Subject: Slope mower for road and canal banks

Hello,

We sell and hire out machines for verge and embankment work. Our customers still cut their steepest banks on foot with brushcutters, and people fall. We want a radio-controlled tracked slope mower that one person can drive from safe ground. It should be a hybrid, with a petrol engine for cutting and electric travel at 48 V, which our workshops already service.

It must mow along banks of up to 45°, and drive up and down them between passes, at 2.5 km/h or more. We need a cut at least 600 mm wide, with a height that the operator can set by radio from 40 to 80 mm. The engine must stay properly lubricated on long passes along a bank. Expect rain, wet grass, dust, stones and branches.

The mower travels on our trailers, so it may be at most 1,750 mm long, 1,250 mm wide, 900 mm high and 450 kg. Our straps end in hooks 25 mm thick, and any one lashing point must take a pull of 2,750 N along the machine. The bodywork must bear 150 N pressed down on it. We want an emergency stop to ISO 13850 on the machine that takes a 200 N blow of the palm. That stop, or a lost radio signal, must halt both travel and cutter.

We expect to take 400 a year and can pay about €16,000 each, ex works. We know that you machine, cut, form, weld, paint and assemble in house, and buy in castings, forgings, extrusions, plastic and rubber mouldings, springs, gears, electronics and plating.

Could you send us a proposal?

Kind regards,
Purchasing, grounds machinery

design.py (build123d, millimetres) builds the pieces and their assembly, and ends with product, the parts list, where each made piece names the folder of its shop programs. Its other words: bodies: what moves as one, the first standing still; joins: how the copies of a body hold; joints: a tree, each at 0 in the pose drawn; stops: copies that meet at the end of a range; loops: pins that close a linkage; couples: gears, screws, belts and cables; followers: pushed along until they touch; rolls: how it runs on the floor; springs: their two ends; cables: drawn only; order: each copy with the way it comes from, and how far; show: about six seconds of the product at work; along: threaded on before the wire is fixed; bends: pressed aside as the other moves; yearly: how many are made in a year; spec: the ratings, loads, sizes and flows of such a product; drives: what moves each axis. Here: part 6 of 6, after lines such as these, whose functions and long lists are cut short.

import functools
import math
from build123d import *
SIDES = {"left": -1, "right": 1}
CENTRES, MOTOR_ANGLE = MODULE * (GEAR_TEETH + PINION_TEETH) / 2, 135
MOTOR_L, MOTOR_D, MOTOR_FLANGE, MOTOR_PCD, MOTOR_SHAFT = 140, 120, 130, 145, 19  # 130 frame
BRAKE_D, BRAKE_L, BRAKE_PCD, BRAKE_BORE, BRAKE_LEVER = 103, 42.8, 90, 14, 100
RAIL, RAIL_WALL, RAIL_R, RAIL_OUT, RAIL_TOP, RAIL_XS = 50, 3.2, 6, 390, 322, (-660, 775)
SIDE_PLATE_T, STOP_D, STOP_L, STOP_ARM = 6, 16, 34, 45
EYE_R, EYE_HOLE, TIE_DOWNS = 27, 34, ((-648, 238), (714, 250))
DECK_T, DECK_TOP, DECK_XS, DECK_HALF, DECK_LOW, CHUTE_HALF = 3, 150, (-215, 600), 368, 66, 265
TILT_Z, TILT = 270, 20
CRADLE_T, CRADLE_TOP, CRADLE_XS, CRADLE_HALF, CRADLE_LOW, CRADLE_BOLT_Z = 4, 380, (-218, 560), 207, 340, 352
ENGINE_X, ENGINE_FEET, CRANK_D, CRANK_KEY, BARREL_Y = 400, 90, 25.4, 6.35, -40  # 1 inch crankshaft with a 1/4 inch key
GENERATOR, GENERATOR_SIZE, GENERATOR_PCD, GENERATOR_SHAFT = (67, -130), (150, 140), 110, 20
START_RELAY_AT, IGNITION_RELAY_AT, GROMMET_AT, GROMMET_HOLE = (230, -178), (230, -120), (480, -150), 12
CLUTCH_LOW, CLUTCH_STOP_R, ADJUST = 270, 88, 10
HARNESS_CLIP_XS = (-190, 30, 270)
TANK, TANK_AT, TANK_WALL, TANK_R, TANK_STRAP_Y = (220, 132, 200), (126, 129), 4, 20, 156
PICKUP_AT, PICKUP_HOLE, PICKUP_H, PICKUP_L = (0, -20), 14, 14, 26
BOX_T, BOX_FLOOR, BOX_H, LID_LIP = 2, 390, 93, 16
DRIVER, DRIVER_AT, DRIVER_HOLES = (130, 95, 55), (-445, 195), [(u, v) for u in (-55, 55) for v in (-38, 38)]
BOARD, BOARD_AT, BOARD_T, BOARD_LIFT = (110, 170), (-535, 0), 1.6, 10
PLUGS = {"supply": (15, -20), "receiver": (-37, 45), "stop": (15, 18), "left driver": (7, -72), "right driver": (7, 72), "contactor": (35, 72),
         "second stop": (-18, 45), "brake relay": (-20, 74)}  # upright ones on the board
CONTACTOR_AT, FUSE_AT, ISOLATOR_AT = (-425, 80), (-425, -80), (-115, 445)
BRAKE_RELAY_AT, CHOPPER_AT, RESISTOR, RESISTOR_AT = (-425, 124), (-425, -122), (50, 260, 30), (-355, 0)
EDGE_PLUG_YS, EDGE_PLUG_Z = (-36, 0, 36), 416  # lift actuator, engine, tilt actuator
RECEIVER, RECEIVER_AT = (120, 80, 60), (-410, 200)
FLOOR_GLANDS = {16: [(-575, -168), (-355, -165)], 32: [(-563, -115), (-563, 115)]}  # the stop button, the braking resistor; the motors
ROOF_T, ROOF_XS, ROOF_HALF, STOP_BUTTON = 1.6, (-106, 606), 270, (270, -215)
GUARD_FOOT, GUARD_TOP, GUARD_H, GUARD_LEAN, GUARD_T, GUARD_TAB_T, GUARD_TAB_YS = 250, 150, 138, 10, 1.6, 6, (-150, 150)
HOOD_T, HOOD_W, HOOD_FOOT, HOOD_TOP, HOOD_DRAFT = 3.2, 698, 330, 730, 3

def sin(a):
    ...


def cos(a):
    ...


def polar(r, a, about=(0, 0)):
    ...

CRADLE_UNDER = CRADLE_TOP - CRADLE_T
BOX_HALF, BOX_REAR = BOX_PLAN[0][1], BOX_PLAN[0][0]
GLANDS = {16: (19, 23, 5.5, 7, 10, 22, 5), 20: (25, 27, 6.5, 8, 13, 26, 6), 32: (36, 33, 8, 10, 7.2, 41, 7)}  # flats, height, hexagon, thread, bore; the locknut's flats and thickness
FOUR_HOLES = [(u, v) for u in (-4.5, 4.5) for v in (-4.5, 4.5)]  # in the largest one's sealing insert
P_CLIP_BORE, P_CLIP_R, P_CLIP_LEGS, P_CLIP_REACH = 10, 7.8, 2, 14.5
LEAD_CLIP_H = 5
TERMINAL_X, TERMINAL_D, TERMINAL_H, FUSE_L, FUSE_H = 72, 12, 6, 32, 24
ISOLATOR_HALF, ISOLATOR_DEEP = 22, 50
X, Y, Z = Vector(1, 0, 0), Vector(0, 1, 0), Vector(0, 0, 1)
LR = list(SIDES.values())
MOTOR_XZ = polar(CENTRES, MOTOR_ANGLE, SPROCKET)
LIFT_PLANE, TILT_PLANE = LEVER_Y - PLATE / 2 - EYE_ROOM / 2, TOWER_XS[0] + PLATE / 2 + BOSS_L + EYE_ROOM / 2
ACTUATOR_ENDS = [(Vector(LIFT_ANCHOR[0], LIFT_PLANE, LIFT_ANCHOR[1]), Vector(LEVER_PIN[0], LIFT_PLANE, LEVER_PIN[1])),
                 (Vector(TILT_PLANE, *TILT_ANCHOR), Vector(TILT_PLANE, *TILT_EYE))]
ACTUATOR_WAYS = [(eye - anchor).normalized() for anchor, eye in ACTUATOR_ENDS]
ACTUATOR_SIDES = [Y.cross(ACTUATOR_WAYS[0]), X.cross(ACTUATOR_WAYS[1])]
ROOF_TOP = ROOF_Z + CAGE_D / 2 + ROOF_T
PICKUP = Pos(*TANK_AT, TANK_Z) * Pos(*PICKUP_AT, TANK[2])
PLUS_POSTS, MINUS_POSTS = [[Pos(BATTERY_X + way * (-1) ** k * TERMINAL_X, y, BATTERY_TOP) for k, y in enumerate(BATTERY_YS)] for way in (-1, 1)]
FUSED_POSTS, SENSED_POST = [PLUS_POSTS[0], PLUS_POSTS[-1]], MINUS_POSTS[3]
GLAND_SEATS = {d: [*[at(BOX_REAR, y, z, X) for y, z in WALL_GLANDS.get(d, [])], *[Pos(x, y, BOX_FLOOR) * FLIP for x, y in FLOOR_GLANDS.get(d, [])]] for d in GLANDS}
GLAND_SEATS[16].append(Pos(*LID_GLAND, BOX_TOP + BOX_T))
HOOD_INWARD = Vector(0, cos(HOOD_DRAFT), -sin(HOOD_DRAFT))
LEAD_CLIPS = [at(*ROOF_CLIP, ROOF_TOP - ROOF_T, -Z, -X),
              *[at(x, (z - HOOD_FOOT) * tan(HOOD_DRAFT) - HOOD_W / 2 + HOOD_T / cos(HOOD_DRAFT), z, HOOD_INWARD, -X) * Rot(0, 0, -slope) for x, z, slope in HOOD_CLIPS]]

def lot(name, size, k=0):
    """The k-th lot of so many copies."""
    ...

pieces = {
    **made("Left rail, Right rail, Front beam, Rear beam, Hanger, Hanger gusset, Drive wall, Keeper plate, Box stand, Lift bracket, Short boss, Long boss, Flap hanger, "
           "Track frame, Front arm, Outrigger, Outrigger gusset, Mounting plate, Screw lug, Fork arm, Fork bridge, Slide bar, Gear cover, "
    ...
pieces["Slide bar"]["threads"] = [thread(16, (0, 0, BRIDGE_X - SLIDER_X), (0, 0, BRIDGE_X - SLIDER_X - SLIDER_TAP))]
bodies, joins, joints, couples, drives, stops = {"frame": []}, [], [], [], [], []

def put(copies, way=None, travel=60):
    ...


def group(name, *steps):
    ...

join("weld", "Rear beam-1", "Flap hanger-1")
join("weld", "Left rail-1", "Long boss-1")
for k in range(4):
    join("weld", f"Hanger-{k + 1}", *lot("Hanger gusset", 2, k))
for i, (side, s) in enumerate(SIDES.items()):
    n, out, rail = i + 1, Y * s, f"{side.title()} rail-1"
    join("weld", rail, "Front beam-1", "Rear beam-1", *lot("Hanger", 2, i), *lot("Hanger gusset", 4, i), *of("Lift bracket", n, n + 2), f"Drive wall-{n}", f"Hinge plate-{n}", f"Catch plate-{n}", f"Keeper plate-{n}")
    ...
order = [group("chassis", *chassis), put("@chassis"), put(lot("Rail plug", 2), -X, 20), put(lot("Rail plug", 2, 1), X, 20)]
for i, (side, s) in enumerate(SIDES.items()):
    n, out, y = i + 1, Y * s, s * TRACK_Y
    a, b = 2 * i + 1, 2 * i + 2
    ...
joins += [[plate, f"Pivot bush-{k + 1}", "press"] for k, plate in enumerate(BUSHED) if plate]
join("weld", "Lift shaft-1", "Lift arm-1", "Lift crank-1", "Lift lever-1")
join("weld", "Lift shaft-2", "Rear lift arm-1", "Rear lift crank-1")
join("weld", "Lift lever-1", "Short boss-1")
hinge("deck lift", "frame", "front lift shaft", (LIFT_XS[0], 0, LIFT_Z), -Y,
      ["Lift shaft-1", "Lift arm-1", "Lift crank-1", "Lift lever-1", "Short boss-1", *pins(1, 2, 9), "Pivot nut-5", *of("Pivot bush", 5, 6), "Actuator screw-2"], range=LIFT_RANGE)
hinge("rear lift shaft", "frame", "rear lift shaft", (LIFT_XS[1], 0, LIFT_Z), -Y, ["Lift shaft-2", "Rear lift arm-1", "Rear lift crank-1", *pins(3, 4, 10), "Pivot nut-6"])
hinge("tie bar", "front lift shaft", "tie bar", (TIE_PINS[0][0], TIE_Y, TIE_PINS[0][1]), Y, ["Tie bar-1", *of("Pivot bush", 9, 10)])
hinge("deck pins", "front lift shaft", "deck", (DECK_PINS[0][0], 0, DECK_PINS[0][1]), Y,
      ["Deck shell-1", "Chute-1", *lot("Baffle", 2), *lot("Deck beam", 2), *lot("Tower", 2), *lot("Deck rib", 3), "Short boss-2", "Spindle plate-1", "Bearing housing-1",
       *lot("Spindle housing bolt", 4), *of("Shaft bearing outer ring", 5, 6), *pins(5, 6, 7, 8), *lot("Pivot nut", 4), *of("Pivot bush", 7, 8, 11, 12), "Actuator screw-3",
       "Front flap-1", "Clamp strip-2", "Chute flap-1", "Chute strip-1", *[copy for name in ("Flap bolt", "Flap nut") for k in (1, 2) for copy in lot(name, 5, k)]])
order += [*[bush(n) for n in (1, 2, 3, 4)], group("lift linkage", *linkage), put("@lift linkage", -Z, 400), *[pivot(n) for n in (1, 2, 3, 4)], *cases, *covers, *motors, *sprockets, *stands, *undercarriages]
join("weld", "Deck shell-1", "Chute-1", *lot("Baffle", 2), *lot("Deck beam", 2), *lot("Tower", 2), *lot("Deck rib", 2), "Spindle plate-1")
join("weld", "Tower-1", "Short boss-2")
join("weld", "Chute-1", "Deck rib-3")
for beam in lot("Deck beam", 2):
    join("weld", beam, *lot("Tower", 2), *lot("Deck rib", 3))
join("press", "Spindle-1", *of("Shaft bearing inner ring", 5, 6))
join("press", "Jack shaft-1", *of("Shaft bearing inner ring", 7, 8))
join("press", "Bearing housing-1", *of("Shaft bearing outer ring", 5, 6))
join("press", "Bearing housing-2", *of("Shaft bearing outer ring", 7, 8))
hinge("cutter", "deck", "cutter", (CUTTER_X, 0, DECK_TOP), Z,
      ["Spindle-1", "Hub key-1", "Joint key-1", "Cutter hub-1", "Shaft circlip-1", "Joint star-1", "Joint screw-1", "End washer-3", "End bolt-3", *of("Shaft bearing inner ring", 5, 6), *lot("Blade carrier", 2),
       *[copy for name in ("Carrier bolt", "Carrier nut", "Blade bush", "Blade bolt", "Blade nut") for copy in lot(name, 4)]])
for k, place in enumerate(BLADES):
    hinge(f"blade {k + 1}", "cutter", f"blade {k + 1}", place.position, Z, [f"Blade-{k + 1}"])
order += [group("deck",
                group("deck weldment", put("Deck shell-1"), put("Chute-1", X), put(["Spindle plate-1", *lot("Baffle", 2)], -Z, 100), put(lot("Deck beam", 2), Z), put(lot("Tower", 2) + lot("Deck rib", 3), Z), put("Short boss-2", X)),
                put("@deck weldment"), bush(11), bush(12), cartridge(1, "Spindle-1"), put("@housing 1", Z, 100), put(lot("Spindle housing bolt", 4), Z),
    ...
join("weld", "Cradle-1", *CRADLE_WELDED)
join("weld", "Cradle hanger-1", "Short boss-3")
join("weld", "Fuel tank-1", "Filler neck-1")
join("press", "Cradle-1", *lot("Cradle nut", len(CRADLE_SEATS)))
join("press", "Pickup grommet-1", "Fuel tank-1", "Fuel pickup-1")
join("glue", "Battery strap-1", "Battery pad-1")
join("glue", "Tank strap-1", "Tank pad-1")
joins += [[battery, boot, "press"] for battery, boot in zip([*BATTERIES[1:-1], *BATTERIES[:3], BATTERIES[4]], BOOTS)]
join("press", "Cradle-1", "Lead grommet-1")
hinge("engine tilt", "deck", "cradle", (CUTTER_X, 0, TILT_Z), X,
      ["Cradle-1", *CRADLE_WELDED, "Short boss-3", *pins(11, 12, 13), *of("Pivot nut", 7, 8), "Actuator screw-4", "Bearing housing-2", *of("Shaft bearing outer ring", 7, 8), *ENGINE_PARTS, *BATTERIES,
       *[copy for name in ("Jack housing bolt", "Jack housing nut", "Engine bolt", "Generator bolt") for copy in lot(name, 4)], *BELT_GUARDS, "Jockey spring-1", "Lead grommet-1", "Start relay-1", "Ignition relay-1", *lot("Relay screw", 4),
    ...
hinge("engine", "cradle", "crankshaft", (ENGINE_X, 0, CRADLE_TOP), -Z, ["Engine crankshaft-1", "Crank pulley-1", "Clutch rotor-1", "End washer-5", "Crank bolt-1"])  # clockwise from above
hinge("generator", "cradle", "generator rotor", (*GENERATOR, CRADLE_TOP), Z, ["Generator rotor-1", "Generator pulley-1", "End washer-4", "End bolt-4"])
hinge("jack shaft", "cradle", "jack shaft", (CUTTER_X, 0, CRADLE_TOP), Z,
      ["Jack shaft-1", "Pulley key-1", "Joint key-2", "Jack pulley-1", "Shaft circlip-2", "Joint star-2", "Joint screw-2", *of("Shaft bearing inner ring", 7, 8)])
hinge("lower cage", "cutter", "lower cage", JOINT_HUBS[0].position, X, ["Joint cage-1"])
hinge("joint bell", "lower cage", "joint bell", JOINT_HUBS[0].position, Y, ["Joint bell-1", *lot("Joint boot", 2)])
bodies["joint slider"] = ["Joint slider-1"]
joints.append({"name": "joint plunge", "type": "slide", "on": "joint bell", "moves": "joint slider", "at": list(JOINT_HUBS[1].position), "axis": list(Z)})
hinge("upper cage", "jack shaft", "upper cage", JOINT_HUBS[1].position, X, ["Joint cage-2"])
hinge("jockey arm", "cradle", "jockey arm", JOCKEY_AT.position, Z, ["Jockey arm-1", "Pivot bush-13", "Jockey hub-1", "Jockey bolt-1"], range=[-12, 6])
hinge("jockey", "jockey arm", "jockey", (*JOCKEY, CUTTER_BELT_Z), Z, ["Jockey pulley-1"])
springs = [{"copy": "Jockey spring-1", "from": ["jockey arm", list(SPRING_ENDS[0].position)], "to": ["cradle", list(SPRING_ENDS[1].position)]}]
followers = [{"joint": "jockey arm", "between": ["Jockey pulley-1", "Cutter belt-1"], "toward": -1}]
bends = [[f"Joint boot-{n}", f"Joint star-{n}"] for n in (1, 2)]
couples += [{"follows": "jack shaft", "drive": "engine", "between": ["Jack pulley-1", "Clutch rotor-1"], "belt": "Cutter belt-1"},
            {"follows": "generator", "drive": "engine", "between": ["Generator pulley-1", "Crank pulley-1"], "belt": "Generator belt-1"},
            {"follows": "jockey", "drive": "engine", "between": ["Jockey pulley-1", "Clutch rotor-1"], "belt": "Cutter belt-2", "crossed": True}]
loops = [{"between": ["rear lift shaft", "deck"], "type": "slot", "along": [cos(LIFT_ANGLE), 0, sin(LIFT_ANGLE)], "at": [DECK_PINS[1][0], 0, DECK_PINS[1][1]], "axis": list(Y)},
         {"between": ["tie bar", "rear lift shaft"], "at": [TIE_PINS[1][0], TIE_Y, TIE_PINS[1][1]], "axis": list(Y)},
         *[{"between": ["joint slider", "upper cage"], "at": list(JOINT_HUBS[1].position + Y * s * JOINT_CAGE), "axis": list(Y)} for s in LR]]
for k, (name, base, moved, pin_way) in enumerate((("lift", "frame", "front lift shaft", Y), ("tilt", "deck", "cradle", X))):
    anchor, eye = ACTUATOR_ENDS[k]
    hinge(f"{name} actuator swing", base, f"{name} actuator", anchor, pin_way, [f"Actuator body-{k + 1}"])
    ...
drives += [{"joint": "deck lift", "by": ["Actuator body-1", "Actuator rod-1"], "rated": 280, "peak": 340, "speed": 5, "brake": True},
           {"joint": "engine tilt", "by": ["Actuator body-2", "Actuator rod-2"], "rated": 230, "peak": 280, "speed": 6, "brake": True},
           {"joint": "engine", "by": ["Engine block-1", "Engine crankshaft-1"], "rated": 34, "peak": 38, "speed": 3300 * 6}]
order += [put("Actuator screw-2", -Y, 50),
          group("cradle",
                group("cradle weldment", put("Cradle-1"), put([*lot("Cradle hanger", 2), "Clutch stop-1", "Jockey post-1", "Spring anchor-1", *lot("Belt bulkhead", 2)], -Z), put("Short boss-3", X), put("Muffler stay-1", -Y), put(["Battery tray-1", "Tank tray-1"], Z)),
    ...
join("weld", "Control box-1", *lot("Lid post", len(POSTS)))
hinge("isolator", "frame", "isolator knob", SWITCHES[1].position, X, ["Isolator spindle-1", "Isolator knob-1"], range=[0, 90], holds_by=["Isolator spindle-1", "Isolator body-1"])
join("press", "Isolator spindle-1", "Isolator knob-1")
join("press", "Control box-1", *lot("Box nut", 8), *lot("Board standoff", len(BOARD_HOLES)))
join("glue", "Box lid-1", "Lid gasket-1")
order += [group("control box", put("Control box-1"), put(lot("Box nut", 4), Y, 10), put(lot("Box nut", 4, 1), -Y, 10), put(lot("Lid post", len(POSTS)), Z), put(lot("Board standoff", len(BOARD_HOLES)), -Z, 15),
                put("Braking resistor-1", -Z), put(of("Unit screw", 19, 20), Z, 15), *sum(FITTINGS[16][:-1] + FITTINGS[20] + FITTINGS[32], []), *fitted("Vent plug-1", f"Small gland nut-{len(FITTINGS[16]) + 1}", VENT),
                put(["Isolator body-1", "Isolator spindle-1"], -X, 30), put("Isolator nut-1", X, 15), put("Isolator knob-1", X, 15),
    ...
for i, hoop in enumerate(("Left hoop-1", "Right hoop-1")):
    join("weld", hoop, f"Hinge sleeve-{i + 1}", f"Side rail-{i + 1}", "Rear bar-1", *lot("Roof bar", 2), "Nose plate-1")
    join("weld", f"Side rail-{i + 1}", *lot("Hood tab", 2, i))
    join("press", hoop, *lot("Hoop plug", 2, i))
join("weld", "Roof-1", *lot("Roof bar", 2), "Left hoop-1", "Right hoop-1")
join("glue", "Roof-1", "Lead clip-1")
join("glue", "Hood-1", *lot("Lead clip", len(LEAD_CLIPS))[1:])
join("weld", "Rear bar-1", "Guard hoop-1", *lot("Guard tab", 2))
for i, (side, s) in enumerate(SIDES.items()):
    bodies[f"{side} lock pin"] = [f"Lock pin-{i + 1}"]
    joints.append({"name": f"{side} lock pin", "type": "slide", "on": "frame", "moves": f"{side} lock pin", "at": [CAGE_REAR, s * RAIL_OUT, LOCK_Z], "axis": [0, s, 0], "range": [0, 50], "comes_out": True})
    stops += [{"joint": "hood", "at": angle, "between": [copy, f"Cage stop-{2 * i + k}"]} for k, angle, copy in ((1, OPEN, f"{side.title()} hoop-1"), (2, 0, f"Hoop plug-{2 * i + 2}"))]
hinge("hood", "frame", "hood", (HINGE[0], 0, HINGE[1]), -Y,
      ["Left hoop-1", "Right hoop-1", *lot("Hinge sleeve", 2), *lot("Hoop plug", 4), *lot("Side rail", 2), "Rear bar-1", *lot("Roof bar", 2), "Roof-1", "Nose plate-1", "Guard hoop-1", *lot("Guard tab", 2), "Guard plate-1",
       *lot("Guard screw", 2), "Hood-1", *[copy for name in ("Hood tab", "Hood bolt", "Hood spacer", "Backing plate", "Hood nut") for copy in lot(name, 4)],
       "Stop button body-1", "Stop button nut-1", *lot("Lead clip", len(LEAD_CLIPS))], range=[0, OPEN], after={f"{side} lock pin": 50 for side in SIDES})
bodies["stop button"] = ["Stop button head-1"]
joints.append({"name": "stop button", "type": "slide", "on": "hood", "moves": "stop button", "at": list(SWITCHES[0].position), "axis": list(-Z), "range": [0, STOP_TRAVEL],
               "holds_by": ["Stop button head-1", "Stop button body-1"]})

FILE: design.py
GUARD_OUT, GUARD_UP = Vector(cos(GUARD_LEAN), 0, -sin(GUARD_LEAN)), Vector(sin(GUARD_LEAN), 0, cos(GUARD_LEAN))

hood = [group("cage", put("Left hoop-1"), put(["Rear bar-1", *lot("Roof bar", 2), "Nose plate-1"], Y), put("Right hoop-1", Y), put(lot("Side rail", 2), -Z, 120),
              put("Hinge sleeve-1", -Y), put("Hinge sleeve-2", Y), put("Roof-1", Z), put(["Guard hoop-1", *lot("Guard tab", 2)], GUARD_UP), put(lot("Hood tab", 4), -Z)),
        put("@cage"), put(lot("Hoop plug", 4), -Z, 15), put("Guard plate-1", GUARD_OUT), put(lot("Guard screw", 2), GUARD_OUT), put(["Stop button body-1", "Stop button head-1"], Z), put("Stop button nut-1", -Z),
        put("Lead clip-1", -Z), put("Hood-1", -Z, 450), put(lot("Lead clip", len(LEAD_CLIPS))[1:], HOOD_INWARD, 20)]
for i, s in enumerate(LR):
    out = Vector(0, s * cos(HOOD_DRAFT), sin(HOOD_DRAFT))
    hood += [put(lot("Hood bolt", 2, i), out, 20), put(lot("Hood spacer", 2, i), -out, 20), put(lot("Backing plate", 2, i), -out, 20), put(lot("Hood nut", 2, i), -out, 20)]
order += [group("hood", *hood), put("@hood", Z, 500)]
for i, s in enumerate(LR):
    order += [put(f"Hinge screw-{i + 1}", Y * s), put(f"Hinge nut-{i + 1}", Y * -s, 20), put(f"Lock pin-{i + 1}", Y * s)]


# 48 V: four 12 V 18 Ah batteries in series -> 125 A fuse on the plus post -> 16 mm2 leads -> isolator -> 100 A fuse -> contactor, with its pre-charge resistor -> two drivers (50 A lasting each)
#   -> to each travel motor three 10 mm2 phase leads, and a signal lead for the Hall encoder and the 48 V 0.5 A brake, which the driver switches through a contact of the brakes' relay.
#   The generator feeds in up to 60 A at the fuse; its regulator reads the sensor on the minus post, and holds the batteries' share to 5 A and 55 V.
#   Downhill the motors give back up to 2.4 kW: from 57 V the chopper, on the drivers' side of the contactor, turns 1.8 kW of that into the braking resistor (32 A), for 40 s at most. Both must give way to lasting ones.
# 12 V: starter battery, charged by the engine's 16 A coil -> starter (90 A, 16 mm2) and, through the start relay, its solenoid (20 A); and -> 20 A fuse on the plus post -> the isolator's second pole -> control board (15 A fuse).
#   Board -> lift and tilt actuator (a bridge each, 8 A, one at a time; their potentiometers come back in the same cable); -> contactor coil (0.5 A); -> both drivers (serial line, enable); -> receiver (12 V 0.2 A, serial line);
#   -> engine harness: clutch (4 A), start relay (0.15 A), ignition relay with fuel solenoid (0.5 A), speed sensor. The clutch and those relays are switched on both their leads, so that one chafed core starts nothing.
#   At rest the ignition relay joins the magneto's stop lead to the engine's block: the engine runs only while the relay is fed.
#   The board carries a tilt sensor. Beyond 25 degrees of pitch it drops that relay, and with the nose uphill it then lets the mower only back down.
# The stop button's first contact feeds the contactor's coil, the clutch, the engine's relays and the bridges' enable. Its second feeds the drivers' enable and the brakes' relay (0.1 A).
#   Pressed, all drives drop out and both brake coils are cut, whatever the controller does and even while the motors generate.
#   The receiver's two stop relays lie in series with these two contacts, through its lead and the board's plug, and do the same when the signal is lost.
# Leads end in ring lugs or keyed plugs, and hoses in clips; these are left out
def cable(d, *points, finish="black rubber"):
    """Points are (place, direction); a body's name before them holds until the next one."""
    body, through = "frame", []
    for point in points:
        if isinstance(point, str):
            body = point
        else:
            through.append([body, [round(v, 1) for v in point[0]], [round(v, 3) for v in Vector(point[1]).normalized()]])
    return {"d": d, "finish": finish, "through": through}


def lug(post, way, rise=TERMINAL_H):
    """On a battery's post; the cable leaves along way."""
    return post.position + Z * rise + Vector(way).normalized() * TERMINAL_D / 2, way


def fused(post, offset, way):
    """At the stud of a fuse or sensor, beside a battery's post."""
    return post.position + X * FUSE_L + Vector(offset), way


def arriving(point):
    return point[0], -Vector(point[1])


def entering(d, k):
    """Inward through the k-th gland of a size."""
    seat = Plane(GLAND_SEATS[d][k])
    return [(seat.origin + seat.z_dir * out, -seat.z_dir) for out in (GLANDS[d][1], -GLANDS[d][3])]


def from_board(k):
    """Straight from a plug on the board's rear edge through its gland."""
    return [((BOARD_AT[0] + BOARD[0] / 2, EDGE_PLUG_YS[k], PLUG_Z - 4), X), *[arriving(point) for point in entering(16, k)[::-1]]]


def plug(name, aside=0):
    return (BOARD_AT[0] + PLUGS[name][0], BOARD_AT[1] + PLUGS[name][1] + aside, PLUG_Z), Z


def isolator(deep, y, z, way):
    return (BOX_REAR - deep, ISOLATOR_AT[0] + y, ISOLATOR_AT[1] + z), way


def motor_side(r, y, along=0):
    x, z = polar(along, MOTOR_ANGLE + 90, polar(r, MOTOR_ANGLE, MOTOR_XZ))
    return x, y, z


def motor_lead(s, u, v):
    """From a motor through one hole of its gland to its driver."""
    (x, y), (_, high, _, entry, *_) = FLOOR_GLANDS[32][s > 0], GLANDS[32]
    return cable(7, (motor_side(MOTOR_D / 2 + 10 + u, s * 112 + v, 22), (-1, 0, -1)), ((x + 31, y + v, 326 + u), -X), ((x + u, y + v, BOX_FLOOR - high), Z), ((x + u, y + v, BOX_FLOOR + entry), Z),
                 ((x + 4 + u, s * 152, 432 - s * v), (0.2, s, 0)), ((DRIVER_AT[0] - DRIVER[0] / 2, s * (200 - u), 424 - s * v), X))


def actuator_lead(k):
    return ACTUATOR_ENDS[k][0] + ACTUATOR_SIDES[k] * 42 + ACTUATOR_WAYS[k] * 140, -ACTUATOR_WAYS[k]


def clipped(place):
    return (place * Pos(0, 0, LEAD_CLIP_H)).position, Plane(place).x_dir


POWER, PLUG_Z, STUD_X, STUD_Z, LEAD_OUT = 8, BOX_FLOOR + BOARD_LIFT + 12, DRIVER_AT[0] + DRIVER[0] / 2 - 12, BOX_FLOOR + DRIVER[2] - 6, Vector(-1, 0, 1)
SOLENOID, GENERATOR_TOP = Vector(ENGINE_X - 8, -177, CRADLE_TOP + 125), Vector(*GENERATOR, CRADLE_TOP + GENERATOR_SIZE[1] + 14)
HARNESS_Y, HARNESS_Z = -CRADLE_HALF - P_CLIP_R, CRADLE_BOLT_Z + P_CLIP_REACH
cables = [
    # batteries, generator and starter
    *[cable(POWER, "cradle", lug(minus, (0, 1, 0.3)), arriving(lug(plus, (0, -1, 0.3)))) for minus, plus in zip(MINUS_POSTS, PLUS_POSTS[1:4])],
    cable(POWER, "cradle", (GENERATOR_TOP + (-25, -20, 0), Z), ((-30, -154, 595), -X), fused(FUSED_POSTS[0], (12, 0, 17), -X), finish="red rubber"),
    cable(POWER, "cradle", (GENERATOR_TOP + (-25, 20, 0), Z), ((-20, -55, 590), (-1, 1, 0)), ((-95, 60, 578), (-1, 0.6, -0.2)), fused(SENSED_POST, (12, 0, 17), -X)),
    cable(4, "cradle", (GENERATOR_TOP + (0, 30, 0), Z), ((-10, -30, 580), (-1, 0.8, 0)), ((-140, 35, 570), (-1, 0.3, 0)), fused(SENSED_POST, (-8, -13, 14), Y)),
    cable(POWER, "cradle", (FUSED_POSTS[1].position + (4, -13, 10), (0.7, -1, 0.2)), ((-60, 60, 608), (1, -0.8, 0)), ((150, -90, 572), (1, -0.6, -0.1)), ((330, -196, 545), (1, -0.5, 0)),
          (SOLENOID + Z * 25, (0.4, 1, -0.2)), finish="red rubber"),
    cable(POWER, "cradle", lug(MINUS_POSTS[4], (1, -0.6, 0)), ((-4, 80, 500), (0, -0.6, -1)), ((70, 48, 425), X), ((ENGINE_X - 112, 48, 420), X)),
    # across the tilt and the lift into the box, in loops
    cable(POWER + 2, "cradle", fused(FUSED_POSTS[0], (0, 0, FUSE_H), Z), ((-225, -160, 645), -X), "frame", ((-285, -170, 575), -Z), ((-258, -172, 485), -Z), *entering(20, 0),
          isolator(40, -ISOLATOR_HALF, 0, Y), finish="red rubber"),
    cable(POWER + 2, "cradle", fused(SENSED_POST, (0, 0, FUSE_H), (0, -0.5, 1)), ((-240, 55, 645), -X), "frame", ((-310, 100, 590), (0.2, 0.5, -1)), ((-258, 130, 485), -Z), *entering(20, 1),
          ((STUD_X + 4, 163, STUD_Z + 3), (-1, 0.4, 0))),
    cable(5, "cradle", fused(FUSED_POSTS[1], (0, 13, 12), (-0.6, 1, 0)), ((-220, 178, 560), -X), "frame", ((-262, 60, 560), -Y), ((-262, -18, 500), -Z), *entering(16, 3),
          isolator(40, ISOLATOR_HALF, 10, -Y), finish="red rubber"),
    cable(5, "cradle", lug(MINUS_POSTS[4], (-1, 0.6, 0.25)), ((-120, 190, 566), -X), ((-220, 190, 560), -X), "frame", ((-274, 80, 545), -Y), ((-268, 18, 495), -Z), *entering(16, 4),
          ((-480, -8, 452), -X), arriving(plug("supply", 3))),
    # in the box
    cable(5, isolator(ISOLATOR_DEEP, 10, 14, -X), ((-470, -40, 460), (-1, 0.6, 0)), arriving(plug("supply", -3)), finish="red rubber"),
    cable(POWER, isolator(ISOLATOR_DEEP, -10, -6, -X), ((FUSE_AT[0] + 26, FUSE_AT[1] - 4, 430), Y), finish="red rubber"),
    cable(POWER, ((FUSE_AT[0] - 26, FUSE_AT[1] + 4, 428), Y), ((-446, 0, 436), Y), ((CONTACTOR_AT[0] - 12, CONTACTOR_AT[1] - 4, 454), Y), finish="red rubber"),
    *[cable(POWER, ((CONTACTOR_AT[0] + 12, CONTACTOR_AT[1] + 4 * s, 454), Y * s), *[((STUD_X - 12, 0, 470), -Y)] * (s < 0), ((STUD_X - 4, s * 135, 470), Y * s), ((STUD_X, s * 177, STUD_Z + 6), (0, s, -0.9)),
            finish="red rubber") for s in LR],
    cable(POWER, ((STUD_X, 159, STUD_Z), -Y), ((-380, 40, 472), -Y), ((-380, -115, 472), -Y), ((STUD_X + 2, -163, STUD_Z + 6), (-0.2, -1, -1))),
    *[cable(4, plug(f"{side} driver"), ((-528, s * 105, 445), Y * s), ((-530, s * 150, 425), (0, s, -0.5)), ((DRIVER_AT[0] - DRIVER[0] / 2, s * 175, 412), X)) for side, s in SIDES.items()],
    cable(3, plug("contactor"), ((-478, 70, 434), X), ((CONTACTOR_AT[0] - 22, CONTACTOR_AT[1], 432), X)),
    cable(6, ((RECEIVER_AT[0] - RECEIVER[0] / 2, RECEIVER_AT[1] - 15, 518), -X), ((-550, 100, 555), (-0.5, -1, 0)), *entering(16, 7), arriving(plug("receiver"))),
    cable(4, plug("brake relay"), ((-535, 98, 452), (1, 1, 0)), ((BRAKE_RELAY_AT[0] - 38, BRAKE_RELAY_AT[1] - 6, 414), X)),
    cable(4, ((BRAKE_RELAY_AT[0], BRAKE_RELAY_AT[1], 424), Z), ((BRAKE_RELAY_AT[0], 140, 446), Y), ((BRAKE_RELAY_AT[0], 155, 433), -Z)),
    cable(4, ((BRAKE_RELAY_AT[0] - 25, BRAKE_RELAY_AT[1], 424), Z), ((-462, 95, 462), -Y), ((-462, -125, 462), -Y), ((-462, -155, 433), -Z)),
    *[cable(5, ((STUD_X - 4, y, STUD_Z - 2), -X), ((x, -146, 460), Y), ((x, CHOPPER_AT[1] - 4, 424), -Z), finish=finish) for x, y, finish in ((-422, -179, "red rubber"), (-412, -163, "black rubber"))],
    cable(8, ((RESISTOR_AT[0], -RESISTOR[1] / 2, 372), (0, -1, -1)), ((RESISTOR_AT[0], -146, 345), -Y), *entering(16, 6), ((-372, -140, 416), (-0.7, 0.7, 0)), ((CHOPPER_AT[0] + 38, CHOPPER_AT[1], 412), -X)),
    # travel motors and their brakes
    *[motor_lead(s, u, v) for s in LR for u, v in FOUR_HOLES],
    *[cable(4, (motor_side(BRAKE_D / 2, s * 61), LEAD_OUT), (motor_side(MOTOR_D / 2 + 12, s * 80), Y * s)) for s in LR],
    # actuators, engine and clutch
    cable(6, *from_board(0), ((-272, -70, 402), (0, -1, -0.3)), ((-320, -282, 372), -Y), ((-284, LIFT_PLANE - 8, 376), X), "lift actuator", actuator_lead(0)),
    cable(6, *from_board(2), ((-268, 40, 375), -Z), ((-228, 44, 275), (0.3, 0, -1)), "deck", ((-146, 45, DECK_TOP + 34), X), "tilt actuator", ((TILT_PLANE, 30, 232), Z), actuator_lead(1)),
    cable(P_CLIP_BORE, *from_board(1), ((-260, 0, 370), -Z), ((-268, -70, 315), -Y), "cradle", ((-256, -172, 380), -Y), ((CRADLE_XS[0] - 2, HARNESS_Y, HARNESS_Z), X),
          *[((x, HARNESS_Y, HARNESS_Z), X) for x in HARNESS_CLIP_XS], ((350, -225, 450), (0.5, 0, 1)), (SOLENOID, (0.3, 1, 0.2))),
    cable(5, "cradle", (SOLENOID - Z * 20, -Y), ((445, -200, 445), (1, 0.3, -1)), ((*GROMMET_AT, CRADLE_TOP + 10), -Z), ((*GROMMET_AT, CRADLE_UNDER - 12), -Z), ((465, -100, 292), (-0.4, 1, -0.3)),
          ((*polar(66, -58, (ENGINE_X, 0)), CLUTCH_LOW + 14), (-cos(58), sin(58), 0))),
    cable(4, "cradle", (SOLENOID - Z * 10, (-0.8, -1, -0.3)), ((325, -196, 440), (-1, 0.2, -1)), ((START_RELAY_AT[0] + 22, START_RELAY_AT[1], 390), -X)),
    cable(6, "cradle", ((START_RELAY_AT[0] + 22, START_RELAY_AT[1], 400), X), ((320, -196, 465), (1, -0.2, 1)), (SOLENOID + Z * 12, (0.8, 1, 0.2))),
    cable(4, "cradle", (SOLENOID - Z * 26, (-0.8, -1, -0.5)), ((335, -180, 420), (-1, 0.5, -0.8)), ((IGNITION_RELAY_AT[0] + 22, IGNITION_RELAY_AT[1] - 6, 390), -X)),
    cable(5, "cradle", ((IGNITION_RELAY_AT[0] + 22, IGNITION_RELAY_AT[1] + 6, 400), X), ((272, -85, 470), (0, 0.4, 1)), ((ENGINE_X - 105, -50, 550), X)),
    # stop button: under the roof, through a window of the hood, along its wall, and past the hinge in a loop
    cable(5, "hood", ((STOP_BUTTON[0] - 11, STOP_BUTTON[1], ROOF_TOP - 36), -X), clipped(LEAD_CLIPS[0]), ((80, -255, 690), (-0.6, -0.4, -1)), *[clipped(place) for place in LEAD_CLIPS[1:]],
          "frame", ((-530, -310, 325), (-0.4, 0.6, -1)), ((-565, -230, 270), (-0.2, 1, 0)), *entering(16, 5), ((-586, -125, 462), Y), ((-555, -20, 450), (0.6, 1, 0)), arriving(plug("stop"))),
    cable(3, entering(16, 5)[1], ((-582, -125, 469), Y), ((-556, 20, 450), (0.1, 1, -0.2)), arriving(plug("second stop"))),
    # fuel hoses: tank to pump, pump to carburettor
    cable(10, "cradle", ((PICKUP * Pos(0, -PICKUP_L, PICKUP_H)).position, -Y), ((170, -70, 610), (0.6, -1, 0)), ((340, -192, 604), (1, -0.1, 0)), ((ENGINE_X + 93, BARREL_Y - 140, CRADLE_TOP + 226), X)),
    cable(8, "cradle", ((ENGINE_X + 118, BARREL_Y - 140, CRADLE_TOP + 201), -Z), ((ENGINE_X + 56, -164, CRADLE_TOP + 150), -X)),
]

product = {
    "name": "Radio-controlled hybrid tracked slope mower robot",
    "yearly": 400,
    "pieces": pieces, "bodies": bodies, "joins": joins, "joints": joints, "stops": stops, "loops": loops, "couples": couples, "drives": drives,
    "springs": springs, "followers": followers, "bends": bends,
    "rolls": {"along": [1, 0, 0], "wheels": [["left track", "Sprocket-1"], ["right track", "Sprocket-2"]], "driven_by": "left track"},
    "cables": cables, "order": order,
    "show": [{"move": {"deck lift": -16, "engine": 720, "engine tilt": 0}, "seconds": 1.2},
             {"move": {"left track": -360, "right track": -360, "engine": 2880, "engine tilt": TILT}, "seconds": 2, "steady": True},
             {"move": {"left track": -720, "right track": -720, "engine": 5040, "engine tilt": -TILT}, "seconds": 2, "steady": True},
             {"move": {"deck lift": 0, "engine tilt": 0}, "seconds": 1}],
    "spec": {"size": [1556, 1110, 797], "grams": 393000, "volts": 48,
             "loads": [{"on": "Stop button head-1", "newtons": 200, "way": [0, 0, -1]}, {"on": "Hood-1", "newtons": 150, "way": [0, 0, -1]},
                       {"on": "Hinge plate-1", "newtons": 2750, "way": [-1, 0, 0], "at": [TIE_DOWNS[0][0] - EYE_HOLE / 2, -RAIL_OUT - SIDE_PLATE_T / 2, TIE_DOWNS[0][1]]}],
             "flows": [{"of": "petrol", "in": list((PICKUP * Pos(0, 0, TANK_WALL + 8 - TANK[2])).position), "out": list((PICKUP * Pos(0, 2 - PICKUP_L, PICKUP_H)).position), "bore": 4}]},
}
